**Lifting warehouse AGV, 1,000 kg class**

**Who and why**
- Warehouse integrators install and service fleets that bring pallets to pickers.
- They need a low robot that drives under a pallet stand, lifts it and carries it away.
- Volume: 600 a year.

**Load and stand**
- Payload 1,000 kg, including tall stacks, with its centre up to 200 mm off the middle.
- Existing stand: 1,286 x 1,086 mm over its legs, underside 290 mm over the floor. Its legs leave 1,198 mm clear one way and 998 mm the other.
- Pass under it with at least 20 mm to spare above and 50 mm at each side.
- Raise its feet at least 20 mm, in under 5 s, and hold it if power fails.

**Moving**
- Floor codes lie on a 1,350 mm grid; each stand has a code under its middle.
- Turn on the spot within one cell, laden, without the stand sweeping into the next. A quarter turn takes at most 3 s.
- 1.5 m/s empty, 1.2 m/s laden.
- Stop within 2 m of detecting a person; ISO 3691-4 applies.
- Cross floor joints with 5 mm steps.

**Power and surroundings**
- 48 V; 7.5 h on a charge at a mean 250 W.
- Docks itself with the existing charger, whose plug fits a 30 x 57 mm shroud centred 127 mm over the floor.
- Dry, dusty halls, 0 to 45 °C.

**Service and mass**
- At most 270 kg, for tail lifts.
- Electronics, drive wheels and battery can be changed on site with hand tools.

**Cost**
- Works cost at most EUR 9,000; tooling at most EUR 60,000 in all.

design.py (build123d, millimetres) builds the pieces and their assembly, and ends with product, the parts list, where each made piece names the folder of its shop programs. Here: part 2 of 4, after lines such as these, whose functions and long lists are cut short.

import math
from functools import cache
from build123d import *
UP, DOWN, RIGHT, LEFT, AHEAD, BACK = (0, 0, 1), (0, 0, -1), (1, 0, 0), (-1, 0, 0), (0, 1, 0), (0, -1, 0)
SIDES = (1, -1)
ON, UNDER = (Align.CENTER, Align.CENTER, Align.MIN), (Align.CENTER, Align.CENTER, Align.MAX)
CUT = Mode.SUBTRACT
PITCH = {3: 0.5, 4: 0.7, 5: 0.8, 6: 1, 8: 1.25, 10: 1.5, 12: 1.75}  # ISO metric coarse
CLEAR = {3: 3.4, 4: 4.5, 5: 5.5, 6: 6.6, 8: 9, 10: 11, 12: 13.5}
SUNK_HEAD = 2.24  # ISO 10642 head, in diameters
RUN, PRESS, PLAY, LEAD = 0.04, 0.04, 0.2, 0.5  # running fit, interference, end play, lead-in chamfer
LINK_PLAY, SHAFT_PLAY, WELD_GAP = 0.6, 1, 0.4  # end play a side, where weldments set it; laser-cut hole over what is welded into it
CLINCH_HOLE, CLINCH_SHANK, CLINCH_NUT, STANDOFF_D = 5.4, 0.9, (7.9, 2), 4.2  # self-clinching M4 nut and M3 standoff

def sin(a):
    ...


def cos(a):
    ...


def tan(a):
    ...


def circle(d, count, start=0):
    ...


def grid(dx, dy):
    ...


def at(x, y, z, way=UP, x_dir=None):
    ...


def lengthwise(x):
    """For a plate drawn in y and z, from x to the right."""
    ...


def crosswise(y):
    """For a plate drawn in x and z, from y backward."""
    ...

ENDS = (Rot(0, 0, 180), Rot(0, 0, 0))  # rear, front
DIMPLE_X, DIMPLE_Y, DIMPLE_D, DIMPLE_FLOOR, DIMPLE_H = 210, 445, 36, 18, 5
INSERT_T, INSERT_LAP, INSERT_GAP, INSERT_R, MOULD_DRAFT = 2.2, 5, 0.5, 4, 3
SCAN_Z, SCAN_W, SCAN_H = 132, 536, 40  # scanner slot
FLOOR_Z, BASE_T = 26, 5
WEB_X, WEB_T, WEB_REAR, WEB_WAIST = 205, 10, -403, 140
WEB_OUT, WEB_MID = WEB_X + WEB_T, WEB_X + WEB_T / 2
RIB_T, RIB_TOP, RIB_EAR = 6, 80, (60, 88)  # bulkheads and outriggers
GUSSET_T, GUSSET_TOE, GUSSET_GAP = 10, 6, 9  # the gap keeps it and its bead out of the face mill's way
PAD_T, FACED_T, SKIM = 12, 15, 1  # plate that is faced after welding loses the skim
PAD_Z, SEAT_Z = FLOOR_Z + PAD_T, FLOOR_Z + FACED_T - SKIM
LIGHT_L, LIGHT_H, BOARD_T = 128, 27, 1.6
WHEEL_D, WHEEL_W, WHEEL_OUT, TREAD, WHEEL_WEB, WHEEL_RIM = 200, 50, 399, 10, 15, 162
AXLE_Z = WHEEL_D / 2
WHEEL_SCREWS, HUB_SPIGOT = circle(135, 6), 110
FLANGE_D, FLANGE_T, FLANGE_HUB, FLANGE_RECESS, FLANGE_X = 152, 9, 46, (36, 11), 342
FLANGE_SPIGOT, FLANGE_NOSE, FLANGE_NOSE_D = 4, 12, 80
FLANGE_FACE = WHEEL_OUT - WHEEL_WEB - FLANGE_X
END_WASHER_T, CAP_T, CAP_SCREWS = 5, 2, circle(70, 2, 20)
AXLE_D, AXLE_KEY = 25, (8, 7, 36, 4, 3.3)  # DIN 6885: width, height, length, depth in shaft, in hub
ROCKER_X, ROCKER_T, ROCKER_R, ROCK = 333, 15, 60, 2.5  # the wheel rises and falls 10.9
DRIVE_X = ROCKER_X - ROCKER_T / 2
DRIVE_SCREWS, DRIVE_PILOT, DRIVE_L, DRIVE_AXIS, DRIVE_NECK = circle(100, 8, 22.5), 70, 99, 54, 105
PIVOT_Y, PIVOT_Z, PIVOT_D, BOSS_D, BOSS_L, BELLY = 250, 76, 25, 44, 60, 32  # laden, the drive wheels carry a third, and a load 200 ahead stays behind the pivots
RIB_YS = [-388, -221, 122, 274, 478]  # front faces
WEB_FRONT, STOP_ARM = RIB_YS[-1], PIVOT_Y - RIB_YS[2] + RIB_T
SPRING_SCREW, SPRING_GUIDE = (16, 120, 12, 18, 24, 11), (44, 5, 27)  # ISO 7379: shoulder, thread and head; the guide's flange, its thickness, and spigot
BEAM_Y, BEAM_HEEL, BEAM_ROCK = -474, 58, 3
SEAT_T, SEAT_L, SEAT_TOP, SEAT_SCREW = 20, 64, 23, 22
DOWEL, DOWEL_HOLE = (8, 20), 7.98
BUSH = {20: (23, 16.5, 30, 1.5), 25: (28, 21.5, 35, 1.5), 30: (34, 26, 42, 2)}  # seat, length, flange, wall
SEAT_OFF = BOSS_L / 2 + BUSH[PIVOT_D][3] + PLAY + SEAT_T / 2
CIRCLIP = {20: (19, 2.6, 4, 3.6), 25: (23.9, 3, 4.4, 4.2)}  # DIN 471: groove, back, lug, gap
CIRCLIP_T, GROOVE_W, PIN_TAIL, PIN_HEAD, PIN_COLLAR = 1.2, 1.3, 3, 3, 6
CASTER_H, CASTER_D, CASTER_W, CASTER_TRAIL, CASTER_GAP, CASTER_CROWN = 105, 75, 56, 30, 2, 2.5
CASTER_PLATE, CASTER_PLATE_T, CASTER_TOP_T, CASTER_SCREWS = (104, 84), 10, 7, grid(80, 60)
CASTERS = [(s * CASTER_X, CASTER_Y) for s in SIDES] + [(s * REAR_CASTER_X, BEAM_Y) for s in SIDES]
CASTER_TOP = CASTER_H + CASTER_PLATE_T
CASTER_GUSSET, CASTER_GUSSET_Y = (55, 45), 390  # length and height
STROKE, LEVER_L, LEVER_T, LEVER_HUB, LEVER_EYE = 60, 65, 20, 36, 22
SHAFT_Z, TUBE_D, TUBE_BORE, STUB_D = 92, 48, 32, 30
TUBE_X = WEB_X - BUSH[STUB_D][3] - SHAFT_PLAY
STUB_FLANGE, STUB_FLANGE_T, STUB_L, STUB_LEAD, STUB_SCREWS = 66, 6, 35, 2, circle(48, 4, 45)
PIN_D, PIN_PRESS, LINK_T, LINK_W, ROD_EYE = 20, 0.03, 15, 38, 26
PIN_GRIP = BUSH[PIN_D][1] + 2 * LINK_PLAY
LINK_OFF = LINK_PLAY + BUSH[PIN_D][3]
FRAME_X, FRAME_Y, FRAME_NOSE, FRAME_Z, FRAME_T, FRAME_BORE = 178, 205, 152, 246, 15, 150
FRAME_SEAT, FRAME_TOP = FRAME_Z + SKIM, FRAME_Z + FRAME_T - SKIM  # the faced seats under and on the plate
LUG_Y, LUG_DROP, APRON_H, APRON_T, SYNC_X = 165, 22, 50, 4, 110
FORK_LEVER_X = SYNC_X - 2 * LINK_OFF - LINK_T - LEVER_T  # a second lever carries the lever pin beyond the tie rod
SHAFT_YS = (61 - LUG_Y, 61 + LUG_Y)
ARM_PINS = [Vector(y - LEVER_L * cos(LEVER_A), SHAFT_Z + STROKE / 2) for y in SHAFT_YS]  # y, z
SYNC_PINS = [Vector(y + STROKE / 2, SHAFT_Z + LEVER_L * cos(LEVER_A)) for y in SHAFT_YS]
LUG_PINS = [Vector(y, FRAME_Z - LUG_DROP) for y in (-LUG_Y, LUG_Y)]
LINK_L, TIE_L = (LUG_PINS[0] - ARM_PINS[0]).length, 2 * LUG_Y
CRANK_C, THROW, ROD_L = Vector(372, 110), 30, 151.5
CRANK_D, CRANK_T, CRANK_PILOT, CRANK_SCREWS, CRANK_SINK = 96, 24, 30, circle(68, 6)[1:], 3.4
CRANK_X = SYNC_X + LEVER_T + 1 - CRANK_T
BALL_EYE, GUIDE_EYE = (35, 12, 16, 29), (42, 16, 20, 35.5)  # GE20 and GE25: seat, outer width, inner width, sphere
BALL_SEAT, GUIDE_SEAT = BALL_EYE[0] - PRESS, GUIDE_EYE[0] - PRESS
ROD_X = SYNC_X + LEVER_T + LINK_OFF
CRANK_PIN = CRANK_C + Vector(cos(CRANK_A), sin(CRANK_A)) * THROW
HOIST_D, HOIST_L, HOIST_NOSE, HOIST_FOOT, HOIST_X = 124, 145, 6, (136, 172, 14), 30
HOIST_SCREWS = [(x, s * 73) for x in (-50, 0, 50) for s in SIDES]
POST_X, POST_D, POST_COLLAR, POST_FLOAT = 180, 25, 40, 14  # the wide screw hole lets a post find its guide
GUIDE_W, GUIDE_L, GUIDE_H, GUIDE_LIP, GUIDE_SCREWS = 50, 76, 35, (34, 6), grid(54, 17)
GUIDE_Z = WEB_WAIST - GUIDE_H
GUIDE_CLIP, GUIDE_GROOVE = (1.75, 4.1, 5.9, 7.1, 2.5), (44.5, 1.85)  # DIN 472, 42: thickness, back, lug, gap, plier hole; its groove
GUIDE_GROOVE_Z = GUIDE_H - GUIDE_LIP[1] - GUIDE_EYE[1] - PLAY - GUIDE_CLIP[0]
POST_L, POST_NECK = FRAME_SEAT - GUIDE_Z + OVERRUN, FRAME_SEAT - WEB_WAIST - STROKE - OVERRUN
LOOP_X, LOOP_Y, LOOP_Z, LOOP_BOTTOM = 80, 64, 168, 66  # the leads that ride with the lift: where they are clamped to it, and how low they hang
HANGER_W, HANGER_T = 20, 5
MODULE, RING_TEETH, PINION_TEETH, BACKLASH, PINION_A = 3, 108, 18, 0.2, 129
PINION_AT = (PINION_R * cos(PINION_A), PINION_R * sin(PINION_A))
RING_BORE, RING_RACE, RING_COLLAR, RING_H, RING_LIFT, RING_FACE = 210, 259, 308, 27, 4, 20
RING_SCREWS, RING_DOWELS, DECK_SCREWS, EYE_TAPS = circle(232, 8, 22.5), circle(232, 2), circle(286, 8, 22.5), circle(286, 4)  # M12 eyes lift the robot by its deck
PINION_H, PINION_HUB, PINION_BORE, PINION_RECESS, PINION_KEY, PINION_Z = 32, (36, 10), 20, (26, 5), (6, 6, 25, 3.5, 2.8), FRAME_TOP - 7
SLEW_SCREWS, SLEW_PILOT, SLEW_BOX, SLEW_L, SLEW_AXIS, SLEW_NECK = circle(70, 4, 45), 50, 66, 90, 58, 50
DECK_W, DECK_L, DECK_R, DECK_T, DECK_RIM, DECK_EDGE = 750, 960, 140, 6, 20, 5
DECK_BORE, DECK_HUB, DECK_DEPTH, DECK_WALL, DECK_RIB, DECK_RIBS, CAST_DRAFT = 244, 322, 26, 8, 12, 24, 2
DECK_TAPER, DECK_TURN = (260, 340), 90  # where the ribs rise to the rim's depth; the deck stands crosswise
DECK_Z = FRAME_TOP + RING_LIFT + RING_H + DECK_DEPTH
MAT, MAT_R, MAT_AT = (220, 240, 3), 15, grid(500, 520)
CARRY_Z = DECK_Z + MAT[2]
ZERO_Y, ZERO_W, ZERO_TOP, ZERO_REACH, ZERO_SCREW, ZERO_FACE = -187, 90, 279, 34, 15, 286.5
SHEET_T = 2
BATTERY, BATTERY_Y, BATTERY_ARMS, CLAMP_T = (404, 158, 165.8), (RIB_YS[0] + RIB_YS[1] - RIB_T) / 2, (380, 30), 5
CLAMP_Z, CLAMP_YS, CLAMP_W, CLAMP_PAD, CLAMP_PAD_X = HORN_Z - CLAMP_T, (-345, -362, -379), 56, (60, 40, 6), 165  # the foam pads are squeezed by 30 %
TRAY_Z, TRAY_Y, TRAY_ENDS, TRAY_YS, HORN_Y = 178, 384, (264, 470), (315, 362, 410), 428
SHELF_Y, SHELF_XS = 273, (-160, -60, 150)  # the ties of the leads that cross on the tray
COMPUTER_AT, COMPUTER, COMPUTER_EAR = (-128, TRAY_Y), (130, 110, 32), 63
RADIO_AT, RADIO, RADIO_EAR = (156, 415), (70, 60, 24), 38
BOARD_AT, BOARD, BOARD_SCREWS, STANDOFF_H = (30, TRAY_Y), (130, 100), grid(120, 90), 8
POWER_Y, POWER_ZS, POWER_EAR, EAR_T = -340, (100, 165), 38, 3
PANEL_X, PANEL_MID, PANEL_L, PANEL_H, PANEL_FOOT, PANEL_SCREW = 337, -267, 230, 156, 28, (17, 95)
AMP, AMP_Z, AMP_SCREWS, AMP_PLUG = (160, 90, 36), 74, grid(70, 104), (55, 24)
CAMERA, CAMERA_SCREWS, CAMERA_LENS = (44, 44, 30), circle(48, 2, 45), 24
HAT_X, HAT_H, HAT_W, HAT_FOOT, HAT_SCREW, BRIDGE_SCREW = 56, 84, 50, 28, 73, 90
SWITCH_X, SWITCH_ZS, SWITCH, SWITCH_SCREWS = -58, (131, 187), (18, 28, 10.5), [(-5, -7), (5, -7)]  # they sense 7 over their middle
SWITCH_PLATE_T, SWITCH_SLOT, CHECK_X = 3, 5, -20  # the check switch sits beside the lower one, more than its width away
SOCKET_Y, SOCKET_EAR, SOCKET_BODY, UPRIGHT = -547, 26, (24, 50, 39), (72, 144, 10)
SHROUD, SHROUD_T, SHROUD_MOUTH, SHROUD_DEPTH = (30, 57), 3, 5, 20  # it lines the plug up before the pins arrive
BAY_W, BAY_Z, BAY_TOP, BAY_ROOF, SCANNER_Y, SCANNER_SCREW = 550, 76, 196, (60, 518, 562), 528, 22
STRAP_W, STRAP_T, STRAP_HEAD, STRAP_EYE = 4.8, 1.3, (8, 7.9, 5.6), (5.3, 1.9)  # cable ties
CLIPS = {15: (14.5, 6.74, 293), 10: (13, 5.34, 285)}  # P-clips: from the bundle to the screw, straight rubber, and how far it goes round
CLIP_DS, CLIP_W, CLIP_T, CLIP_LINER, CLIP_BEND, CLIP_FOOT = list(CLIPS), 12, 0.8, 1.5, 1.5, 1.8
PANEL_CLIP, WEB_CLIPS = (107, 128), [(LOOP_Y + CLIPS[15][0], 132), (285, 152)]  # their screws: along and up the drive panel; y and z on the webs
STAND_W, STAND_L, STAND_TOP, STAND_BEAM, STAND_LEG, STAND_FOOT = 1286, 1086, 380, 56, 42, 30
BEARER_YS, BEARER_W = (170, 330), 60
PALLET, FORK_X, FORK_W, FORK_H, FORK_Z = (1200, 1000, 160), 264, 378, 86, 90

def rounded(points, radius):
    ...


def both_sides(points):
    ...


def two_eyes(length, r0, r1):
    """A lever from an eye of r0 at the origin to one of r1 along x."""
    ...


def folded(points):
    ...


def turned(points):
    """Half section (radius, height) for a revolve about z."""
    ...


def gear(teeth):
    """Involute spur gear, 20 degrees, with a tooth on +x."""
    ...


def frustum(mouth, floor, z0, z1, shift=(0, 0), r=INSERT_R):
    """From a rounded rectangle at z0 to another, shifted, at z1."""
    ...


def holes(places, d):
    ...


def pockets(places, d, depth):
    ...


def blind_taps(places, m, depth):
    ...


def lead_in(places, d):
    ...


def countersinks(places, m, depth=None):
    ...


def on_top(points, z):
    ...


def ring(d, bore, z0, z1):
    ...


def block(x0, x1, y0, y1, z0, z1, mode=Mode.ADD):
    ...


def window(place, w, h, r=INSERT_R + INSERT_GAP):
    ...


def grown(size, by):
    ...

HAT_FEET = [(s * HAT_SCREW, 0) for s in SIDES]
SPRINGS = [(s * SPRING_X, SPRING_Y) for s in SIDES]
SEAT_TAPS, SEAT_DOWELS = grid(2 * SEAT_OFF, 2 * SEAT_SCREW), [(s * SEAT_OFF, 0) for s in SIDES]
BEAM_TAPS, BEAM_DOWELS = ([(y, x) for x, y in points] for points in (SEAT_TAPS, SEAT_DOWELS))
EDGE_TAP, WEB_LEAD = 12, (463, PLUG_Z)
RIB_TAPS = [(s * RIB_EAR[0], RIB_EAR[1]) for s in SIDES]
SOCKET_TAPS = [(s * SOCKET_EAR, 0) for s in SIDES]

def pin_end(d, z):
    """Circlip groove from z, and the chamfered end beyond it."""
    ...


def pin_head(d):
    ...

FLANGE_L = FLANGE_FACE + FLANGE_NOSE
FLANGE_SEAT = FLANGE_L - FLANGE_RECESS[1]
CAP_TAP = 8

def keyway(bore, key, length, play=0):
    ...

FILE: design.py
FLANGE_BACK, SPIGOT_R, SPIGOT_Z = FLANGE_FACE - FLANGE_T, (HUB_SPIGOT - RUN) / 2, FLANGE_FACE + FLANGE_SPIGOT
FLANGE_FRONT = [(FLANGE_NOSE_D / 2, FLANGE_L), (FLANGE_NOSE_D / 2, SPIGOT_Z), (SPIGOT_R - 1, SPIGOT_Z), (SPIGOT_R, SPIGOT_Z - 1), (SPIGOT_R, FLANGE_FACE), (FLANGE_D / 2, FLANGE_FACE)]
FLANGE_REAR = [(FLANGE_HUB / 2, 0), (FLANGE_HUB / 2, FLANGE_BACK - 6), (FLANGE_HUB / 2 + 6, FLANGE_BACK)]


def make_wheel_flange():
    """Its bore is H7 on the k6 shaft and its keyway P9, so that it has no play when the torque reverses."""
    bore = [(FLANGE_RECESS[0] / 2, FLANGE_L), (FLANGE_RECESS[0] / 2, FLANGE_SEAT), (AXLE_D / 2, FLANGE_SEAT), (AXLE_D / 2, LEAD), (AXLE_D / 2 + LEAD, 0)]
    with BuildPart() as flange:
        revolve(turned([*FLANGE_REAR, (FLANGE_D / 2, FLANGE_BACK), *reversed(FLANGE_FRONT), *bore]), Axis.Z)
        keyway(AXLE_D, AXLE_KEY, FLANGE_L)
        holes(WHEEL_SCREWS, 8)
        blind_taps(on_top(CAP_SCREWS, FLANGE_L), 4, CAP_TAP)
    return flange.part


def make_hub_cap():
    with BuildPart() as cap:
        Cylinder(HUB_SPIGOT / 2 - 1.5, CAP_T, align=ON)
        holes(CAP_SCREWS, CLEAR[4])
    return cap.part


def make_wheel_centre():
    """Outer face at 0."""
    rim = WHEEL_D / 2 - TREAD
    with BuildPart() as wheel:
        revolve(turned([(HUB_SPIGOT / 2, -1), (HUB_SPIGOT / 2 + 1, 0), (rim, 0), (rim, -WHEEL_W), (WHEEL_RIM / 2, -WHEEL_W), (WHEEL_RIM / 2, -WHEEL_WEB), (HUB_SPIGOT / 2, -WHEEL_WEB)]), Axis.Z)
        with Locations(*WHEEL_SCREWS):
            CounterBoreHole(CLEAR[8] / 2, 7, 8)
    return wheel.part


def make_wheel_tyre():
    with BuildPart() as tyre:
        ring(WHEEL_D, WHEEL_D - 2 * TREAD, -WHEEL_W, 0)
        fillet(tyre.edges().filter_by(GeomType.CIRCLE).group_by(SortBy.RADIUS)[-1], 4)
    return tyre.part


def make_caster_top():
    with BuildPart() as top:
        with BuildSketch():
            RectangleRounded(*CASTER_PLATE, 10)
        extrude(amount=-CASTER_TOP_T)
        ring(72, 0, -18, -CASTER_TOP_T)
        pockets([(0, 0, -6)], 24, 12)
        holes(CASTER_SCREWS, CLEAR[8])
    return top.part


CASTER_AXLE = at(0, -CASTER_TRAIL, CASTER_D / 2 - CASTER_H, RIGHT)


def make_caster_fork():
    y, z = -CASTER_TRAIL, CASTER_D / 2 - CASTER_H
    with BuildPart() as fork:
        ring(24 - RUN, 0, -18, -7)
        ring(78, 0, -27, -18)
        for x in (CASTER_W / 2 + PLAY, -CASTER_W / 2 - PLAY - 4):
            extrude(lengthwise(x) * rounded([(20, -19), (-20, -19), (y - 17, z + 6), (y - 10, z - 14), (y + 13, z - 14)], 6), 4)
        with Locations(CASTER_AXLE):  # riveted axle, and the collar between the wheels
            Cylinder(6, CASTER_W + 4)
            Cylinder(10, CASTER_GAP - 2 * PLAY)
    return fork.part


def make_caster_wheel():
    """One of a caster's two crowned wheels; they turn freely of each other, and so roll round as it swivels."""
    r, w = CASTER_D / 2, (CASTER_W - CASTER_GAP) / 4
    with BuildPart() as wheel:
        with BuildSketch(Plane.XZ):
            with BuildLine():
                Polyline((r - CASTER_CROWN, w), (6 + RUN, w), (6 + RUN, -w), (r - CASTER_CROWN, -w))
                ThreePointArc((r - CASTER_CROWN, -w), (r, 0), (r - CASTER_CROWN, w))
            make_face()
        revolve(axis=Axis.Z)
    return wheel.part


# ======== Gearmotors
SERVO_750, SERVO_400 = (80, 155, 70, 19), (60, 135, 50, 14)  # flange, length with brake and encoder, pilot, shaft


def make_servo(size):
    """Flange at 0, body along -z, sockets on +y."""
    w, length, pilot, shaft = size
    with BuildPart() as motor:
        for z0, z1, corner in ((0, 10, 4), (10, length - 62, w / 6), (length - 62, length - 24, w / 8), (length - 24, length, w / 4)):  # flange, stator, brake, encoder
            with BuildSketch(Plane.XY.offset(-z0)) as section:
                Rectangle(w, w)
                chamfer(section.vertices(), corner)
            extrude(amount=z0 - z1)
        ring(pilot, 0, 0, 3)
        ring(shaft, 0, 3, 2 * shaft - 6)
        block(-11, 11, w / 2, w / 2 + 16, 62 - length, 36 - length)  # power and brake
        block(-9, 9, w / 2, w / 2 + 12, 22 - length, 4 - length)  # encoder
    return motor.part


def motor_seat(place, size):
    pockets([place], size[2], 3)
    pockets([place], size[3], 2 * size[3] - 6)


def make_wheel_gearbox():
    """Mounting face at 0, output along z, input along -x."""
    with BuildPart() as box:
        Box(90, 90, DRIVE_L, align=UNDER)
        fillet(box.edges().filter_by(Axis.Z), 22)
        ring(DRIVE_PILOT - RUN, 0, 0, 8)
        ring(2 * ROCKER_R - 4, 0, -16, 0)
        with Locations(at(0, 0, -DRIVE_AXIS, LEFT)):
            Cylinder(37, DRIVE_NECK - 20, align=ON)
        block(-DRIVE_NECK, 22 - DRIVE_NECK, -40, 40, -DRIVE_AXIS - 40, -DRIVE_AXIS + 40)
        motor_seat(at(-DRIVE_NECK, 0, -DRIVE_AXIS, LEFT), SERVO_750)
        pockets([(0, 0, 8)], 45, 48)
        pockets(DRIVE_SCREWS, 8, 18)
    return box.part


def key_place(d, key, z):
    return at(d / 2 - key[3], 0, z, RIGHT, UP)


def make_output_shaft(d, collar, inside, shoulder, end, key, key_z, m):
    with BuildPart() as shaft:
        revolve(turned([(0, -inside), (collar / 2, -inside), (collar / 2, shoulder), (d / 2, shoulder), (d / 2, end - LEAD), (d / 2 - LEAD, end), (0, end)]), Axis.Z)
        with BuildSketch(Plane(key_place(d, key, key_z))):
            SlotOverall(key[2], key[0])
        extrude(amount=key[1], mode=CUT)
        pockets([(0, 0, end)], m, 22)
    return shaft.part


AXLE_SHOULDER = FLANGE_X - DRIVE_X
AXLE_END, AXLE_KEY_Z = AXLE_SHOULDER + FLANGE_SEAT - 1, AXLE_SHOULDER + FLANGE_SEAT / 2 - 1
SLEW_SHOULDER = PINION_Z - FRAME_SEAT
SLEW_END = SLEW_SHOULDER + PINION_H - PINION_RECESS[1] - 0.5
SLEW_KEY_Z = (SLEW_SHOULDER + SLEW_END) / 2


def make_key(key):
    with BuildPart() as feather:
        with BuildSketch():
            SlotOverall(key[2], key[0])
        extrude(amount=key[1])
    return feather.part


def make_turntable_gearbox():
    """Mounting face at 0, output along z, input along x."""
    with BuildPart() as box:
        Box(SLEW_BOX, SLEW_BOX, SLEW_L, align=UNDER)
        chamfer(box.edges().filter_by(Axis.Z), 4)
        ring(SLEW_PILOT - RUN, 0, 0, 4)
        with Locations(at(0, 0, -SLEW_AXIS, RIGHT)):
            Cylinder(28, SLEW_NECK - 10, align=ON)
        block(SLEW_NECK - 14, SLEW_NECK, -30, 30, -SLEW_AXIS - 30, -SLEW_AXIS + 30)
        motor_seat(at(SLEW_NECK, 0, -SLEW_AXIS, RIGHT), SERVO_400)
        pockets([(0, 0, 4)], 30, 34)
        pockets(SLEW_SCREWS, 6, 14)
    return box.part


HOIST_FACE = CRANK_X - HOIST_NOSE
FLANGE_DEEP = 18


def make_lift_gearbox():
    """Stands on its foot; output to the right."""
    face, high = HOIST_FACE - HOIST_X, CRANK_C.Y - PAD_Z
    with BuildPart() as box:
        Box(*HOIST_FOOT, align=ON)
        Box(HOIST_FOOT[0] - 20, 96, high, align=ON)
        with Locations(at(face, 0, high, RIGHT)):
            Cylinder(HOIST_D / 2, HOIST_L - 22, align=UNDER)
        block(face - HOIST_L, face - HOIST_L + 22, -45, 45, high - 45, high + 45)
        motor_seat(at(face - HOIST_L, 0, high, LEFT), SERVO_750)
        pockets([at(face, 0, high, RIGHT)], CRANK_D, FLANGE_DEEP - HOIST_NOSE)
        holes(HOIST_SCREWS, CLEAR[10])
    return box.part


def make_lift_output():
    with BuildPart() as flange:
        ring(CRANK_D - RUN, 0, -FLANGE_DEEP, 0)
        ring(CRANK_PILOT - RUN, 0, 0, 4)
        pockets(circle(68, 6), 10, 16)
    return flange.part


# ======== Lift linkage
TUBE_SEAT = 28


def make_lift_tube():
    with BuildPart() as tube:
        ring(TUBE_D, TUBE_BORE, -TUBE_X, TUBE_X)
        ends = [at(0, 0, s * TUBE_X, (0, 0, s)) for s in SIDES]
        pockets(ends, BUSH[STUB_D][0], TUBE_SEAT)
        lead_in(ends, BUSH[STUB_D][0])
    return tube.part


def make_lift_lever():
    with BuildPart() as lever:
        extrude(two_eyes(LEVER_L, LEVER_HUB, LEVER_EYE), LEVER_T, UP)
        holes([(0, 0)], TUBE_D + WELD_GAP)
        holes([(LEVER_L, 0)], PIN_D)
        lead_in([at(LEVER_L, 0, LEVER_T), at(LEVER_L, 0, 0, DOWN)], PIN_D)
    return lever.part


def make_link(length, far_eye=LINK_W / 2, far_bore=BUSH[PIN_D][0]):
    with BuildPart() as link:
        extrude(two_eyes(length, LINK_W / 2, far_eye), LINK_T, UP)
        for x, d in ((0, BUSH[PIN_D][0]), (length, far_bore)):
            holes([(x, 0)], d)
            lead_in([at(x, 0, 0, DOWN)], d)
    return link.part


def make_lift_link():
    return make_link(LINK_L)


def make_tie_rod():
    return make_link(TIE_L)


def make_connecting_rod():
    return make_link(ROD_L, ROD_EYE, BALL_SEAT)


def headed_pin(grip):
    """Pressed in under its head; beyond that a journal, up to the circlip."""
    seat = (PIN_D + PIN_PRESS) / 2
    return pin_head(PIN_D) + [(seat, 0), (seat, LEVER_T - LEAD), ((PIN_D - RUN) / 2, LEVER_T)] + pin_end(PIN_D, grip)


LINK_GRIP, LEVER_GRIP = LEVER_T + PIN_GRIP, SYNC_X + LEVER_T + PIN_GRIP - FORK_LEVER_X
LINK_PIN, LEVER_PIN = headed_pin(LINK_GRIP), headed_pin(LEVER_GRIP)


def make_link_pin():
    with BuildPart() as pin:
        revolve(turned(LINK_PIN), Axis.Z)
    return pin.part


def make_lever_pin():
    with BuildPart() as pin:
        revolve(turned(LEVER_PIN), Axis.Z)
    return pin.part


STUB = [(0, -STUB_L), ((STUB_D - RUN) / 2 - STUB_LEAD, -STUB_L), ((STUB_D - RUN) / 2, STUB_LEAD - STUB_L), ((STUB_D - RUN) / 2, 0),
        (STUB_FLANGE / 2, 0), (STUB_FLANGE / 2, STUB_FLANGE_T - LEAD), (STUB_FLANGE / 2 - LEAD, STUB_FLANGE_T), (0, STUB_FLANGE_T)]


def make_short_shaft():
    with BuildPart() as shaft:
        revolve(turned(STUB), Axis.Z)
        countersinks(on_top(STUB_SCREWS, STUB_FLANGE_T), 5)
    return shaft.part


CRANK_BORE, CRANK_RECESS = (17.5, 11), 5


def make_crank():
    with BuildPart() as crank:
        ring(CRANK_D, 0, 0, CRANK_T)
        pockets([at(0, 0, 0, DOWN)], CRANK_PILOT, CRANK_RECESS)
        lead_in([at(0, 0, 0, DOWN)], CRANK_PILOT)
        holes([(THROW, 0)], PIN_D)
        pockets([at(THROW, 0, 0, DOWN)], PIN_D + PIN_COLLAR + 2, CRANK_SINK)
        lead_in([at(THROW, 0, CRANK_SINK, DOWN)], PIN_D)
        holes(CRANK_SCREWS, CLEAR[10])
        pockets(on_top(CRANK_SCREWS, CRANK_T), *CRANK_BORE)
    return crank.part


GUIDE_TAPS, GUIDE_TAP = [at(WEB_X - POST_X, u, GUIDE_H / 2 + v, RIGHT) for u, v in GUIDE_SCREWS], 18


def make_guide_block():
    """Its spherical bearing lies between the lip and a circlip, and takes up the lean of the welded web."""
    with BuildPart() as guide:
        Box(GUIDE_W, GUIDE_L, GUIDE_H, align=ON)
        holes([(0, 0)], GUIDE_LIP[0])
        pockets([at(0, 0, 0, DOWN)], GUIDE_SEAT, GUIDE_H - GUIDE_LIP[1])
        lead_in([at(0, 0, 0, DOWN)], GUIDE_SEAT)
        pockets([at(0, 0, GUIDE_GROOVE_Z, DOWN)], *GUIDE_GROOVE)
        blind_taps(GUIDE_TAPS, 8, GUIDE_TAP)
    return guide.part


POST_TAP = 22
POST = [(0, -POST_L), ((POST_D - RUN) / 2 - 1, -POST_L), ((POST_D - RUN) / 2, 1 - POST_L), ((POST_D - RUN) / 2, -POST_NECK), (POST_COLLAR / 2, -POST_NECK), (POST_COLLAR / 2, 0), (0, 0)]


def make_guide_post():  # its collar is the lower hard stop
    with BuildPart() as post:
        revolve(turned(POST), Axis.Z)
        blind_taps([(0, 0)], 12, POST_TAP)
        blind_taps([at(0, 0, -POST_L, DOWN)], 10, POST_TAP)
    return post.part


SLEW_HOLES, SLEW_BORE = [(PINION_AT[0] + u, PINION_AT[1] + v) for u, v in SLEW_SCREWS], (11, 7)
BRIDGE_SCREWS, POSTS = [(s * BRIDGE_SCREW, 0) for s in SIDES], [(s * POST_X, 0) for s in SIDES]
ZERO_TAPS = [at(s * ZERO_SCREW, -FRAME_Y, FRAME_T / 2, BACK) for s in SIDES]
FRAME_CLAMPS = grid(280, 180)  # for the mill's clamping screws
ZERO_HOLE, FRAME_TIE = 16, (-95, -36)
RING_SEAT, POST_SEAT, SLEW_SEAT = RING_RACE + 5, POST_COLLAR + 2, SLEW_BOX + 2


def make_lift_plate():
    """The seats of the slewing ring, the gearbox and the posts are faced after welding."""
    half = [(FRAME_X, LUG_Y + LEVER_EYE + 3), (FRAME_X, 62), (WEB_X - 2, 30)]
    side = [(FRAME_NOSE, FRAME_Y)] + half + [(x, -y) for x, y in reversed(half)] + [(FRAME_NOSE, -FRAME_Y)]
    with BuildPart() as plate:
        extrude(rounded(both_sides(side), 6), FRAME_T)
        holes([(0, 0)], FRAME_BORE)
        pockets([(0, 0, FRAME_T)], RING_SEAT, SKIM)
        pockets(on_top(POSTS, SKIM), POST_SEAT, SKIM)
        extrude(window(Pos(*PINION_AT), SLEW_SEAT, SLEW_SEAT, 8), SKIM, mode=CUT)
        holes([PINION_AT], SLEW_PILOT)
        holes(SLEW_HOLES, CLEAR[6])
        pockets(on_top(SLEW_HOLES, FRAME_T), *SLEW_BORE)
        holes(RING_SCREWS, 8)
        holes(RING_DOWELS, DOWEL_HOLE)
        holes(POSTS, POST_FLOAT)
        holes(BRIDGE_SCREWS, 4)
        holes([FRAME_TIE], 5)
        holes([(0, ZERO_Y)], ZERO_HOLE)
        holes(FRAME_CLAMPS, CLEAR[8])
        blind_taps(ZERO_TAPS, 5, EDGE_TAP)
    return plate.part


def make_lift_lug():
    """Drawn about its pin."""
    with BuildPart() as lug:
        with BuildSketch():
            Circle(LEVER_EYE)
            Rectangle(2 * LEVER_EYE, LUG_DROP, align=(Align.CENTER, Align.MIN))
        extrude(amount=LEVER_T)
        holes([(0, 0)], PIN_D)
        lead_in([at(0, 0, LEVER_T), at(0, 0, 0, DOWN)], PIN_D)
    return lug.part


def make_cable_hanger():
    """Drawn about its screw; welded under the lift plate."""
    with BuildPart() as hanger:
        block(-HANGER_W / 2, HANGER_W / 2, -10, FRAME_Z - LOOP_Z, 0, HANGER_T)
        fillet(hanger.edges().filter_by(Axis.Z).group_by(Axis.Y)[0], 6)
        holes([(0, 0)], 5)
    return hanger.part


def make_apron():
    """The lift switches see its lower edge; it and the plate over it cover the upper one all the way down."""
    with BuildPart() as apron:
        Box(2 * FRAME_NOSE - 8, APRON_H, APRON_T, align=(Align.CENTER, Align.MAX, Align.MIN))
    return apron.part


# ======== Turntable and deck
def make_slewing_inner():
    with BuildPart() as inner:
        ring(RING_RACE - RUN, RING_BORE, 0, RING_H)
        with Locations(*on_top(RING_SCREWS, RING_H)):
            CounterBoreHole(CLEAR[8] / 2, 7, 9)
        holes(RING_DOWELS, DOWEL[0] + RUN)
    return inner.part


def make_slewing_gear():
    with BuildPart() as outer:
        extrude(Rot(0, 0, PINION_A + 180 / RING_TEETH) * gear(RING_TEETH), RING_FACE)
        ring(RING_COLLAR, 0, RING_FACE, RING_H)
        holes([(0, 0)], RING_RACE)
        pockets(on_top(DECK_SCREWS, RING_H), 8, 20)
    return outer.part


def make_pinion():
    with BuildPart() as pinion:
        extrude(Pos(0, 0, PINION_HUB[1]) * gear(PINION_TEETH), PINION_H - PINION_HUB[1])
        ring(PINION_HUB[0], 0, 0, PINION_HUB[1])
        holes([(0, 0)], PINION_BORE)
        pockets([(0, 0, PINION_H)], *PINION_RECESS)
        keyway(PINION_BORE, PINION_KEY, PINION_H, RUN)
    return pinion.part


TARGET, TARGET_TAP = at(0, ZERO_Y, -DECK_DEPTH, DOWN), 12


@cache
def deck_casting():
    """Top face at 0; the mould parts at the plate's underside."""
    with BuildSketch() as cells:  # between the ribs
        RectangleRounded(*grown((DECK_W, DECK_L), -DECK_WALL), DECK_R - DECK_WALL)
        Circle(DECK_HUB / 2, mode=CUT)
        with PolarLocations(0, DECK_RIBS // 2, angular_range=180):
            Rectangle(2 * DECK_L, DECK_RIB, mode=CUT)
        fillet([v for v in cells.vertices() if min(abs(v.X * sin(a) - v.Y * cos(a)) for a in range(0, 180, 360 // DECK_RIBS)) < DECK_RIB / 2 + 0.01], 7)
    with BuildPart() as deck:
        with BuildSketch(Plane.XY.offset(-DECK_T)) as outline:
            RectangleRounded(DECK_W, DECK_L, DECK_R)
        extrude(amount=DECK_T, taper=CAST_DRAFT)
        fillet(deck.edges().group_by(Axis.Z)[-1], DECK_EDGE)
        extrude(outline.sketch, DECK_T - DECK_DEPTH, taper=CAST_DRAFT)
        for cell in cells.faces():
            with BuildPart(mode=CUT) as pocket:
                extrude(Pos(0, 0, -DECK_DEPTH) * cell, DECK_DEPTH - DECK_T, UP, taper=CAST_DRAFT)
                fillet(pocket.edges().group_by(Axis.Z)[-1], 4)
        lean = DECK_DEPTH * tan(CAST_DRAFT)
        revolve(turned([(0, 0), (DECK_BORE / 2 + lean / 3, 0), (DECK_BORE / 2, -DECK_T), (DECK_BORE / 2 + lean, -DECK_DEPTH), (0, -DECK_DEPTH)]), Axis.Z, mode=CUT)
        revolve(turned([(DECK_TAPER[0], -DECK_DEPTH), (DECK_TAPER[1], -DECK_RIM), (DECK_L, -DECK_RIM), (DECK_L, -DECK_DEPTH)]), Axis.Z, mode=CUT)
    return deck.part


def make_deck():
    with BuildPart() as deck:
        add(deck_casting())
        countersinks(DECK_SCREWS, 8)
        holes(EYE_TAPS, 12)
        blind_taps([TARGET], 5, TARGET_TAP)
    return deck.part


def make_mat(size):
    with BuildPart() as mat:
        with BuildSketch():
            RectangleRounded(size[0], size[1], MAT_R)
        extrude(amount=size[2])
    return mat.part


def make_deck_pad():
    return make_mat(MAT)


def make_battery_pad():
    return make_mat(CLAMP_PAD)


HALF = SHEET_T / 2
ZERO_FOLD = [(-FRAME_Y - HALF, FRAME_Z - 2), (-FRAME_Y - HALF, ZERO_TOP - HALF), (ZERO_REACH - FRAME_Y, ZERO_TOP - HALF)]
STOOL_FOLD = both_sides([(HAT_X + HAT_FOOT, HALF), (HAT_X, HALF), (HAT_X, HAT_H - HALF)])
PANEL_FOLD = [(-HALF, PANEL_H), (-HALF, HALF), (-PANEL_FOOT, HALF)]
BAY_FOLD = [(WEB_FRONT + HALF, BAY_Z), (WEB_FRONT + HALF, BAY_TOP - HALF), (BAY_ROOF[2], BAY_TOP - HALF)]

def make_zero_bracket():
    with BuildPart() as bracket:
        extrude(lengthwise(0) * folded(ZERO_FOLD), ZERO_W / 2, both=True)
        pockets([(0, ZERO_Y, ZERO_TOP)], 12.5, SHEET_T)
        pockets([Pos(0, -SHEET_T, FRAME_Z) * p for p in ZERO_TAPS], CLEAR[5], SHEET_T)
    return bracket.part


def make_camera_bridge():
    with BuildPart() as bridge:
        with BuildSketch():
            RectangleRounded(2 * BRIDGE_SCREW + 18, HAT_W, 14)
        extrude(amount=SHEET_T)
        holes([(0, 0)], CAMERA_LENS + 2)
        holes(CAMERA_SCREWS, CLEAR[3])
        holes(BRIDGE_SCREWS, CLEAR[4])
    return bridge.part


def make_camera_stool():
    with BuildPart() as stool:
        extrude(crosswise(0) * folded(STOOL_FOLD), HAT_W / 2, both=True)
        holes([(0, 0)], CAMERA_LENS + 2)
        holes([(x, -y) for x, y in CAMERA_SCREWS], CLEAR[3])
        holes(HAT_FEET, CLEAR[5])
    return stool.part


SWITCHES = [(SWITCH_X, z) for z in SWITCH_ZS] + [(CHECK_X, SWITCH_ZS[0])]  # low, high, check
SWITCH_HOLES = [(x + u, z + v) for x, z in SWITCHES for u, v in SWITCH_SCREWS]


def make_switch_plate():
    """Drawn in x and z."""
    x, z = RIB_EAR
    (low, top), w = (high + 4 for high in SWITCH_ZS), 16
    outline = [(SWITCH_X - w, z - 18), (x + 12, z - 18), (x + 12, z + 12), (CHECK_X + w, z + 32), (CHECK_X + w, low), (SWITCH_X + w, low), (SWITCH_X + w, top), (SWITCH_X - w, top)]
    with BuildPart() as plate:
        extrude(rounded(outline, 4), SWITCH_PLATE_T)
        holes(RIB_TAPS, CLEAR[5])
        with BuildSketch():  # slots to set the switches
            with Locations(*SWITCH_HOLES):
                SlotCenterToCenter(SWITCH_SLOT, CLEAR[3], rotation=90)
        extrude(amount=SWITCH_PLATE_T, mode=CUT)
    return plate.part


AMP_NUTS = [at(0, u, AMP_Z + v, RIGHT) for u, v in AMP_SCREWS]
CLIP_NUTS = [at(0, s * PANEL_CLIP[0], PANEL_CLIP[1], RIGHT, DOWN) for s in SIDES]  # a panel uses its front one


def make_drive_panel():
    with BuildPart() as panel:
        extrude(crosswise(0) * folded(PANEL_FOLD), PANEL_L / 2, both=True)
        holes([(-PANEL_SCREW[0], s * PANEL_SCREW[1]) for s in SIDES], CLEAR[5])
        pockets(AMP_NUTS + CLIP_NUTS, CLINCH_HOLE, SHEET_T)
    return panel.part


TRAY_SCREWS = [(WEB_MID, TRAY_YS[0]), (WEB_MID, TRAY_YS[2]), (-WEB_MID, TRAY_YS[1])]
TRAY_NUTS = [(x, y + s * ear) for (x, y), ear in ((COMPUTER_AT, COMPUTER_EAR), (RADIO_AT, RADIO_EAR)) for s in SIDES]
SHELF_NUTS = [(x, SHELF_Y) for x in SHELF_XS]
STANDOFFS = [(BOARD_AT[0] + u, BOARD_AT[1] + v) for u, v in BOARD_SCREWS]


def make_controller_tray():
    y0, y1 = TRAY_ENDS
    with BuildPart() as tray:
        extrude(rounded(both_sides([(WEB_OUT + 5, y0), (WEB_OUT + 5, HORN_Y - 5), (WEB_X - 2, HORN_Y - 5), (WEB_X - 2, y1)]), 3), SHEET_T)
        holes(TRAY_SCREWS, CLEAR[5])
        holes(TRAY_NUTS + SHELF_NUTS, CLINCH_HOLE)
        holes(STANDOFFS, STANDOFF_D)
    return tray.part


CLAMP_SCREWS = [(WEB_MID, CLAMP_YS[0]), (WEB_MID, CLAMP_YS[2]), (-WEB_MID, CLAMP_YS[1])]
CLAMP_TAPS = [(s * DIMPLE_X, -DIMPLE_Y) for s in SIDES]


def make_battery_plate():
    """Holds the battery down; its two arms carry the rear shell."""
    y0, y1, tip = CLAMP_YS[1] + CLAMP_W / 2, CLAMP_YS[1] - CLAMP_W / 2, -DIMPLE_Y - 14
    with BuildPart() as plate:
        extrude(rounded(both_sides([(DIMPLE_X + 16, y0), (DIMPLE_X + 16, tip), (DIMPLE_X - 16, tip), (DIMPLE_X - 40, y1)]), 6), CLAMP_T)
        holes(CLAMP_SCREWS, CLEAR[5])
        holes(CLAMP_TAPS, 5)
    return plate.part


SCANNER_SCREWS = [(s * SCANNER_SCREW, SCANNER_Y, BAY_TOP) for s in SIDES]
BAY_LEAD, GROMMET = at(-255, WEB_FRONT + SHEET_T, 168, AHEAD), (20, 15, 25, 2)  # hole, bore, flange, its thickness


def make_scanner_bay():
    """Dark back wall behind the slot; the scanner hangs from its roof."""
    x, y0, y1 = BAY_ROOF
    with BuildPart() as bay:
        extrude(lengthwise(0) * folded(BAY_FOLD), BAY_W / 2, both=True)
        extrude(rounded(both_sides([(BAY_W, WEB_FRONT - 9), (BAY_W, y0 - 20), (BAY_W / 2 - 10, y0 - 20), (x, y1 - 1)]), 5), BAY_TOP, mode=Mode.INTERSECT)
        pockets([at(u, WEB_FRONT + SHEET_T, z, AHEAD) for u, z in RIB_TAPS], CLEAR[5], SHEET_T)
        pockets([BAY_LEAD], GROMMET[0], SHEET_T)
        with Locations(BAY_LEAD):  # the leads are laid in from the side with their grommet on
            Box(BAY_W / 4, GROMMET[0] - 1.4, SHEET_T, align=(Align.MAX, Align.CENTER, Align.MAX), mode=CUT)
        pockets(SCANNER_SCREWS, CLEAR[5], SHEET_T)
    return bay.part


def make_controller_board():
    with BuildPart() as board:
        Box(*BOARD, BOARD_T, align=ON)
        holes(BOARD_SCREWS, 3.2)
    return board.part


def make_eared_box(size, ear, fins=0, terminals=0):
    """A housing with two ears along y; cooling fins or two rows of terminals on its lid."""
    w, length, h = size
    with BuildPart() as box:
        Box(w, length, h, align=ON)
        fillet(box.edges().filter_by(Axis.Z), 3)
        with BuildSketch():
            RectangleRounded(min(w - 8, 40), 2 * ear + 14, 4)
        extrude(amount=EAR_T)
        holes([(0, s * ear) for s in SIDES], CLEAR[4])
        with Locations((0, 0, h)):
            if fins:
                with GridLocations((w - 14) / (fins - 1), 0, fins, 1):
                    Box(4, length, 10, mode=CUT)
            if terminals:
                with GridLocations(w / 2, (length - 16) / (terminals - 1), 2, terminals):
                    Cylinder(3.5, 8, mode=CUT)
    return box.part


def make_servo_driver():
    """Two axes: each has its motor and encoder plugs on top, at one end; supply and bus terminals on the end faces."""
    (length, w, h), (x, high) = AMP, AMP_PLUG
    with BuildPart() as driver:
        Box(*AMP, align=ON)
        with BuildSketch():
            RectangleRounded(*grown([2 * v for v in AMP_SCREWS[0]], 7), 4)
        extrude(amount=EAR_T)
        holes(AMP_SCREWS, CLEAR[4])
        with Locations((0, 0, h)), GridLocations(12, 0, 7, 1):
            Box(5, w, 16, mode=CUT)
        for s in SIDES:
            block(s * x - 12, s * x + 12, w / 2, w / 2 + high, 15, h - 1)
            block(s * x + s * 2, s * x + s * 12, w / 2, w / 2 + high, 2, 13)
            block(s * length / 2, s * (length / 2 + 8), -38, 38, 8, h - 8)
    return driver.part


def make_radio():
    with BuildPart() as radio:
        add(make_eared_box(RADIO, RADIO_EAR))
        with Locations(*[at(s * 26, -RADIO[1] / 2, RADIO[2] / 2 + 3, BACK) for s in SIDES]):
            Cone(5, 3.5, 75, align=ON)  # antennas
    return radio.part


def make_speaker():
    with BuildPart() as speaker:
        with BuildSketch():
            SlotCenterToCenter(2 * POWER_EAR, 16)
        extrude(amount=EAR_T)
        revolve(turned([(0, 0), (29, 0), (29, 30), (25, 30), (9, 21), (0, 24)]), Axis.Z)
        holes([(s * POWER_EAR, 0) for s in SIDES], CLEAR[4])
    return speaker.part


def make_battery():
    w, length, h = BATTERY
    with BuildPart() as pack:
        Box(w, length, h, align=ON)
        chamfer(pack.edges().filter_by(Axis.X).group_by(Axis.Z)[0], 6)  # clear of the weld beads
        fillet(pack.edges().filter_by(Axis.Z), 5)
        block(-70, 70, 0, 56, h - 22, h, CUT)
        with Locations(at(0, 28, h - 6, RIGHT)):
            Cylinder(5, 142)  # sunk handle
        for x in (-110, 110):
            block(x - 24, x + 24, -length / 2 - 14, -length / 2, 126, 148)  # power plugs
    return pack.part


def make_camera():
    """Its face at 0, looking along z."""
    with BuildPart() as camera:
        Box(*CAMERA, align=UNDER)
        fillet(camera.edges().filter_by(Axis.Z), 3)
        ring(CAMERA_LENS, 0, 0, 18)
        pockets([(0, 0, 18)], CAMERA_LENS - 6, 2)
        pockets(CAMERA_SCREWS, 3, 8)
    return camera.part


def make_scanner():
    """Hangs from its foot at 0."""
    foot, head = BAY_TOP - SHEET_T - SCAN_Z - 18, 36
    with BuildPart() as scanner:
        Box(62, 62, foot, align=UNDER)
        fillet(scanner.edges().filter_by(Axis.Z), 8)
        with Locations((0, 0, -foot)):
            Cone(23, 28, head, align=UNDER)
        pockets([(s * SCANNER_SCREW, 0) for s in SIDES], 5, 9)
    return scanner.part


def make_charging_socket():
    """Its contacts lie at the bottom of a parallel shroud."""
    (w, h, depth), face = SOCKET_BODY, SHROUD_MOUTH - SHROUD_DEPTH
    with BuildPart() as socket:
        extrude(window(Pos(0, 0, face - SHROUD_T), *grown(SHROUD, SHROUD_T), 5), SHROUD_DEPTH + SHROUD_T)
        block(-w / 2, w / 2, -h / 2, h / 2, -depth, face)
        block(-SOCKET_EAR - 6, SOCKET_EAR + 6, -20, 20, 0, EAR_T)
        holes(SOCKET_TAPS, CLEAR[4])
        extrude(window(Pos(0, 0, face), *SHROUD, 3), SHROUD_DEPTH, mode=CUT)
        add(frustum(grown(SHROUD, 1.5), SHROUD, SHROUD_MOUTH, SHROUD_MOUTH - 3, r=3), mode=CUT)
        pockets([(0, y, face) for y in (-17, 17)], 11, 20)  # power contacts
        pockets([(x, y, face) for x, y in grid(10, 8)], 3.5, 12)  # pilot contacts
    return socket.part


def make_lift_switch():
    with BuildPart() as switch:
        Box(*SWITCH, align=ON)
        chamfer(switch.edges().filter_by(Axis.Z), 1)
        holes(SWITCH_SCREWS, 3)
    return switch.part


def make_zero_switch():
    with BuildPart() as switch:
        ring(12, 0, -45, 0)
        ring(7, 0, -52, -45)
    return switch.part


def make_stop_body():
    with BuildPart() as body:
        ring(20, 0, 0, 5)
        fillet(body.edges().group_by(Axis.Z)[-1], 1.2)
        ring(16, 0, -9.5, 0)
        pockets([(0, 0, 5)], 13.4, 5)
    return body.part


def make_stop_head():
    with BuildPart() as head:
        ring(30, 0, 13, 27)
        fillet(head.edges().group_by(Axis.Z)[-1], 7)
        fillet(head.edges().group_by(Axis.Z)[0], 1.5)
        ring(13.1, 0, 4.2, 13)
    return head.part


def make_stop_nut():
    with BuildPart() as nut:
        ring(20, 16, -INSERT_T - 4, -INSERT_T)
    return nut.part


def make_stop_contacts():
    with BuildPart() as contacts:
        block(-10, 10, -10, 10, -15.5, -9.5)
        block(-8.8, 8.8, -8.9, 8.9, -28, -15.5)
        with Locations(*on_top(grid(8.8, 13.3), -28)):
            Box(2.8, 0.5, 6, align=UNDER)
    return contacts.part


def make_button_body():
    with BuildPart() as body:
        ring(25, 0, 0, 2.2)
        chamfer(body.edges().sort_by(Axis.Z)[-1], 0.8)
        ring(22, 0, -16, 0)
        ring(20, 0, -30, -16)
        with Locations(*on_top(circle(11, 4), -30)):
            Box(0.5, 2.8, 7, align=UNDER)
        pockets([(0, 0, 2.2)], 19.4, 0.3)  # light ring
        pockets([(0, 0, 2.2)], 17.2, 5.6)
    return body.part


def make_push_button():
    with BuildPart() as button:
        ring(17, 0, -0.3, 2.5)
        fillet(button.edges().sort_by(Axis.Z)[-1], 0.25)
    return button.part


# ======== Standard parts
HEADS = {"ISO4762": {3: (5.5, 3), 4: (7, 4), 5: (8.5, 5), 6: (10, 6), 8: (13, 8), 10: (16, 10), 12: (18, 12)},
         "ISO7380": {3: (5.7, 1.65), 4: (7.6, 2.2), 5: (9.5, 2.75), 8: (14, 4.4), 10: (17.5, 5.5)}}


@cache
def make_screw(kind, d, length):
    with BuildPart() as screw:
        shank = [(0, -length), (0.4 * d, -length), (d / 2, 0.1 * d - length)]
        if kind == "ISO10642":
            top, head = 0, [(d / 2, (1 - SUNK_HEAD) * d / 2), (SUNK_HEAD * d / 2, 0)]
        else:
            across, top = HEADS[kind][d]
            crown = [(across / 2, 0.9 * top), (0.45 * across, top)] if kind == "ISO4762" else [(across / 2, 0.2 * top), (0.41 * across, 0.65 * top), (0.28 * across, top)]
            head = [(d / 2, 0), (across / 2, 0), *crown]
        revolve(turned(shank + head + [(0, top)]), Axis.Z)
        with BuildSketch(Plane.XY.offset(top)):
            RegularPolygon(d * (0.45 if kind == "ISO4762" else 0.35), 6)
        extrude(amount=-0.4 * d, mode=CUT)
    return screw.part


def make_shoulder_screw():
    """The underside of its head at 0."""
    d, length, m, thread, head, high = SPRING_SCREW
    with BuildPart() as screw:
        revolve(turned([(0, -length - thread), (m / 2 - 1, -length - thread), (m / 2, 1 - length - thread), (m / 2, -length), (d / 2, -length), (d / 2, 0),
                        (head / 2, 0), (head / 2, high - 1), (head / 2 - 1, high), (0, high)]), Axis.Z)
        with BuildSketch(Plane.XY.offset(high)):
            RegularPolygon(4, 6, major_radius=False)
        extrude(amount=-6, mode=CUT)
    return screw.part


def make_set_screw(d, length):
    with BuildPart() as screw:
        revolve(turned([(0, -length), (0.4 * d, -length), (d / 2, 0.1 * d - length), (d / 2, 0), (0, 0)]), Axis.Z)
        with BuildSketch():
            RegularPolygon(d / 4, 6, major_radius=False)
        extrude(amount=-0.65 * d, mode=CUT)
    return screw.part


@cache
def make_ring(d, bore, length):
    """Washer, plain bush, dowel or standoff."""
    with BuildPart() as part:
        ring(d, bore, 0, length)
    return part.part


def make_nut(across, bore, z0, z1):
    with BuildPart() as nut:
        with BuildSketch(Plane.XY.offset(z0)):
            RegularPolygon(across / 2, 6, major_radius=False)
            Circle(bore / 2, mode=CUT)
        extrude(amount=z1 - z0)
    return nut.part


def make_clinch_nut():
    with BuildPart() as nut:
        ring(CLINCH_NUT[0], 4, 0, CLINCH_NUT[1])
        ring(CLINCH_HOLE, 4, -CLINCH_SHANK, 0)
    return nut.part


def make_cable_tie(w, h, eye=False):
    """Closed round a room of w by h, with its head at the origin; the one with a screw eye holds a round bundle."""
    (length, _, depth), (hole, t) = STRAP_HEAD, STRAP_EYE
    with BuildSketch() as room:
        Rectangle(w, h, align=Align.MIN)
        fillet([v for v in room.vertices() if (v.X + v.Y > 0 if eye else v.Y > v.X + h / 2)], w / 2 - 0.1 if eye else 5)
    with BuildPart() as tie:
        extrude(Plane.XZ * (offset(room.sketch, STRAP_T, mode=Mode.PRIVATE) - room.sketch), STRAP_W / 2, both=True)
        with Locations((-STRAP_T / 2, 0, 0)):
            Box(*STRAP_HEAD, align=UNDER)
        if eye:
            with BuildSketch(Plane(at(-(STRAP_T + length) / 2, 0, -depth - hole, RIGHT))):
                Circle(hole)
                Rectangle(1.4 * hole, hole + 1, align=(Align.CENTER, Align.MIN))
                Circle(hole / 2, mode=CUT)
            extrude(amount=t)
    return tie.part


def make_motor_tie():
    """Closed round a wheel motor and the two leads on its top; drawn like the motor."""
    r, corner = SERVO_750[0] / 2, SERVO_750[0] / 6
    room = rounded(both_sides([(r - corner + 1, -r), (r, corner - r - 1), (r, r - corner + 1), (r - corner - 5, r + 9)]), 2)
    with BuildPart() as tie:
        extrude(offset(room, STRAP_T, mode=Mode.PRIVATE) - room, STRAP_W / 2, both=True)
        with Locations(at(0, -r - STRAP_T / 2, 0, BACK)):
            Box(*STRAP_HEAD, align=ON)
    return tie.part


def clip_axis(d):
    """The middle of a P-clip's loop, as seen from its screw."""
    return Pos(-CLIPS[d][0], 0, d / 2 + CLIP_LINER + CLIP_T)


def make_clip_band(d):
    """Drawn under the loop's middle."""
    r, b, end = d / 2 + CLIP_LINER + CLIP_T / 2, CLIP_BEND + CLIP_T / 2, CLIPS[d][0] + CLIP_W / 2
    middle, leg = r + CLIP_T / 2, CLIP_FOOT - CLIP_T / 2
    fall = math.degrees(math.asin((middle - leg - b) / (r + b)))
    with BuildPart() as band:
        with BuildLine(Plane.XZ) as path:
            Line((end, CLIP_T / 2), (0, CLIP_T / 2))
            CenterArc((0, middle), r, -90, -270 - fall)
            CenterArc(((r + b) * cos(fall), leg + b), b, 180 - fall, 90 + fall)
            Line(((r + b) * cos(fall), leg), (end, leg))
        with BuildSketch(Plane(at(end, 0, CLIP_T / 2, LEFT))):
            Rectangle(CLIP_W, CLIP_T)
        sweep(path=path.line)
        holes([(CLIPS[d][0], 0)], 5.3)
        fillet(band.edges().filter_by(Axis.Z).group_by(Axis.X)[-1], 0.4 * CLIP_W)
    return band.part


def make_clip_liner(d):
    with BuildPart() as liner:
        with BuildSketch(Plane.YZ) as channel:  # it grips the band's edges
            with Locations((0, CLIP_LINER / 2)):
                Rectangle(CLIP_W + 2.4, 2 * CLIP_T + CLIP_LINER)
            with Locations((0, CLIP_T / 2)):
                Rectangle(CLIP_W + 0.1, CLIP_T + 0.1, mode=CUT)
            with Locations((0, -0.5)):
                Rectangle(CLIP_W - 4, 1.2, mode=CUT)
        extrude(amount=CLIPS[d][1])
        revolve(channel.sketch, Axis((0, 0, clip_axis(d).position.Z), AHEAD), CLIPS[d][2])
        split(bisect_by=Plane.XY)
    return liner.part


def make_grommet():
    hole, bore, flange, t = GROMMET
    with BuildPart() as grommet:
        ring(flange, 0, 0, t)
        ring(flange, 0, -SHEET_T - t, -SHEET_T)
        fillet(grommet.edges().filter_by(GeomType.CIRCLE), 0.4 * t)
        ring(hole, 0, -SHEET_T, 0)
        holes([(0, 0)], bore)
        fillet([e for e in grommet.edges().filter_by(GeomType.CIRCLE) if abs(e.radius - bore / 2) < 0.01 and abs(e.center().Z + SHEET_T / 2) > t], 0.2 * t)
    return grommet.part


def make_flanged_bush(d):
    seat, length, flange, t = BUSH[d]
    with BuildPart() as bush:
        revolve(turned([(d / 2, t - length), (seat / 2 - 0.2, t - length), (seat / 2, t - length + 0.6), (seat / 2, 0), (flange / 2, 0), (flange / 2, t), (d / 2 + t / 2, t), (d / 2, t / 2)]), Axis.Z)
    return bush.part


def make_circlip(d):
    groove, back, lug, gap = CIRCLIP[d]
    with BuildPart() as clip:
        with BuildSketch():
            with Locations((0, 0.2 * back)):
                Circle(groove / 2 + 0.8 * back)
            with Locations((0, -0.3 * groove)):
                Rectangle(gap + 8, groove, align=(Align.CENTER, Align.MAX))
            Circle(groove / 2 + lug, mode=Mode.INTERSECT)
            Circle(groove / 2, mode=CUT)
            Rectangle(gap, groove, align=(Align.CENTER, Align.MAX), mode=CUT)
        extrude(amount=CIRCLIP_T)
    return clip.part


def make_bore_circlip():
    (t, back, lug, gap, eye), r = GUIDE_CLIP, GUIDE_GROOVE[0] / 2
    with BuildPart() as clip:
        with BuildSketch():
            with Locations((0, -r / 2)):
                Rectangle(gap + 4 * eye, r, align=(Align.CENTER, Align.MAX))
            Circle(r - lug, mode=CUT)
            add(Circle(r, mode=Mode.PRIVATE) - Pos(0, -0.2 * back) * Circle(r - 0.8 * back, mode=Mode.PRIVATE))
            Circle(r, mode=Mode.INTERSECT)
            Rectangle(gap, 2 * r, align=(Align.CENTER, Align.MAX), mode=CUT)
            with Locations(*[(s * (gap / 2 + eye), 0.7 * lug - r) for s in SIDES]):
                Circle(eye / 2, mode=CUT)
        extrude(amount=t)
    return clip.part


def make_ball_eye_outer(size):
    with BuildPart() as outer:
        Cylinder(size[0] / 2, size[1])
        Sphere(size[3] / 2 + RUN, mode=CUT)
    return outer.part


def make_ball_eye_inner(size, bore):
    with BuildPart() as inner:
        Sphere(size[3] / 2)
        Cylinder(size[3], size[2], mode=Mode.INTERSECT)
        holes([(0, 0)], bore)
    return inner.part


# ======== What it carries
def make_stand():
    x, y, under = STAND_W / 2, STAND_L / 2, STAND_TOP - STAND_BEAM
    legs = grid(STAND_W - STAND_LEG - 4, STAND_L - STAND_LEG - 4)
    with BuildPart() as stand:
        block(2 - x, x - 2, 2 - y, y - 2, under, STAND_TOP)
        block(32 - x, x - 32, 32 - y, y - 32, under, STAND_TOP - 2, CUT)
        for v in [s * v for v in BEARER_YS for s in SIDES]:  # bearers that the deck lifts, out to its edge
            block(30 - x, x - 30, v - BEARER_W / 2, v + BEARER_W / 2, CARRY_Z, STAND_TOP - 2)
        with Locations(*on_top(legs, STAND_TOP)):
            Box(STAND_LEG, STAND_LEG, STAND_TOP - STAND_FOOT, align=UNDER)
            Box(STAND_LEG + 4, STAND_LEG + 4, 88, align=UNDER)
        for u, v in legs:  # flared corner guides
            add(Pos(u, v, STAND_TOP) * frustum((STAND_LEG + 4,) * 2, (STAND_LEG + 14,) * 2, -6, 8, r=2))
        block(-x + 10, x - 10, -y + 10, y - 10, STAND_TOP, STAND_TOP + 8, CUT)
    return stand.part


def make_pallet():
    w, length, h = PALLET
    with BuildPart() as pallet:
        Box(w, length, h, align=ON)
        fillet(pallet.edges().filter_by(Axis.Z), 14)
        chamfer(pallet.edges().group_by(Axis.Z)[-1], 3)
        for plane, x, across in ((Plane.XZ, FORK_X, FORK_W), (Plane.YZ, FORK_X - 50, FORK_W - 100)):
            with BuildSketch(plane) as forks:
                with Locations(*[(s * x, FORK_Z) for s in SIDES]):
                    Rectangle(across, FORK_H)
                chamfer(forks.vertices().group_by(Axis.Y)[0], 14)
            extrude(amount=w, both=True, mode=CUT)
        with Locations(*grid(2 * FORK_X, 2 * FORK_X - 100)):
            Box(FORK_W - 28, FORK_W - 128, 2 * FORK_Z, mode=CUT)  # open underside
    return pallet.part


# ======== Places of the copies
def on(place, points, z=0):
    return [place * Pos(u, v, z) for u, v in points]


def bar(x, start, end, way=RIGHT):
    """For a link from one pin to another, given in y and z."""
    return at(x, start.X, start.Y, way, (0, (end - start).X, (end - start).Y))


def beside_rib(y, t):
    """For a plate of thickness t, drawn in x and z, in line with a bulkhead on the right and on the left."""
    return [at(0, y + (s * t - RIB_T) / 2, 0, (0, -s, 0), (s, 0, 0)) for s in SIDES]


def inside(z):
    return Pos(0, 0, -z) * Rot(180, 0, 0)


def tapped(points, m, z0, z1, male=False, pitch=None):
    return [{"male": male, "d": m, "pitch": pitch or PITCH[m], "from": [x, y, z0], "to": [x, y, z1]} for x, y in points]


DRIVES = [at(s * DRIVE_X, 0, AXLE_Z, (s, 0, 0)) for s in SIDES]
FLANGES = [p * Pos(0, 0, AXLE_SHOULDER) for p in DRIVES]
WHEELS = [at(s * WHEEL_OUT, 0, AXLE_Z, (s, 0, 0)) for s in SIDES]
PIVOTS = [at(s * ROCKER_X, PIVOT_Y, PIVOT_Z, (s, 0, 0), (0, s, 0)) for s in SIDES] + [at(0, BEAM_Y, PIVOT_Z, BACK)]  # right, left, beam
SEATS = [p * Rot(0, turn, 0) * Pos(0, 0, SEAT_OFF - SEAT_T / 2) for p in PIVOTS for turn in (0, 180)]
PIVOT_PINS = [p * Pos(0, 0, SEAT_OFF + SEAT_T / 2) * Rot(180, 0, 0) for p in PIVOTS]
SEAT_PADS = [end * Pos(ROCKER_X, s * PIVOT_Y, FLOOR_Z) for end, s in zip(reversed(ENDS), SIDES)]
SEAT_PINS = [q for p in SEAT_PADS for q in on(p, SEAT_DOWELS)] + on(Pos(0, BEAM_Y, FLOOR_Z), BEAM_DOWELS)
SPRING_AT = [at(x, y, 0, UP, (s, 0, 0)) for s, (x, y) in zip(SIDES, SPRINGS)]
WHEEL_MOTORS = [at(s * (DRIVE_X - DRIVE_AXIS), -DRIVE_NECK, AXLE_Z, AHEAD, LEFT) for s in SIDES]
CASTER_TOPS = [Pos(x, y, CASTER_H) for x, y in CASTERS]
CASTER_GUSSETS = [at(s * DRIVE_X, CASTER_GUSSET_Y - s * GUSSET_T / 2, CASTER_TOP, (0, s, 0), (-s, 0, 0)) for s in SIDES]
TWINS = [p * CASTER_AXLE * Pos(0, 0, s * (CASTER_W + CASTER_GAP) / 4) for p in CASTER_TOPS for s in SIDES]
SHAFTS = [Vector(y, SHAFT_Z) for y in SHAFT_YS]
STUBS = [at(s * WEB_OUT, y, SHAFT_Z, (s, 0, 0)) for s in SIDES for y in SHAFT_YS]
ARM_X = FRAME_X - LEVER_T
CRANK = bar(CRANK_X, CRANK_C, CRANK_PIN)
LINKS = [bar(s * (FRAME_X + LINK_OFF), a, b, (s, 0, 0)) for a, b in zip(ARM_PINS, LUG_PINS) for s in SIDES]  # rear right, rear left, front right, front left
TIE_ROD, ROD = bar(SYNC_X - LINK_OFF, *SYNC_PINS, LEFT), bar(ROD_X, SYNC_PINS[1], CRANK_PIN)
LINK_PINS = [at(s * ARM_X, p.X, p.Y, (s, 0, 0)) for p in ARM_PINS + LUG_PINS for s in SIDES] + [
    at(SYNC_X + LEVER_T, SYNC_PINS[0].X, SYNC_PINS[0].Y, LEFT), CRANK * Pos(THROW, 0, CRANK_SINK)]
LEVER_PIN_AT = at(FORK_LEVER_X, SYNC_PINS[1].X, SYNC_PINS[1].Y, RIGHT)
HOIST = Pos(HOIST_X, CRANK_C.X, PAD_Z)
SLEW = Pos(*PINION_AT, FRAME_SEAT)
PINION_SHAFT = SLEW * Rot(0, 0, PINION_A + 180)
DECK = Pos(0, 0, DECK_Z) * Rot(0, 0, DECK_TURN)
GUIDES = [Rot(0, 0, turn) * Pos(POST_X, 0, GUIDE_Z) for turn in (0, 180)]
GUIDE_EYES = [p * Pos(0, 0, GUIDE_H - GUIDE_LIP[1] - GUIDE_EYE[1] / 2) for p in GUIDES]
CAMERAS = [Pos(0, 0, FLOOR_Z + HAT_H) * Rot(180, 0, 0), Pos(0, 0, FRAME_TOP)]  # down, up
PANELS = [Pos(s * PANEL_X, PANEL_MID, FLOOR_Z) * Rot(0, 0, 90 - 90 * s) for s in SIDES]
POWER_PLACES = [at(s * WEB_OUT, POWER_Y, z, (s, 0, 0), UP) for s in SIDES for z in POWER_ZS]
SWITCH_FACE = RIB_YS[1] + SWITCH_PLATE_T
SWITCH_SEATS = [at(x, SWITCH_FACE, z, AHEAD, LEFT) for x, z in SWITCHES]
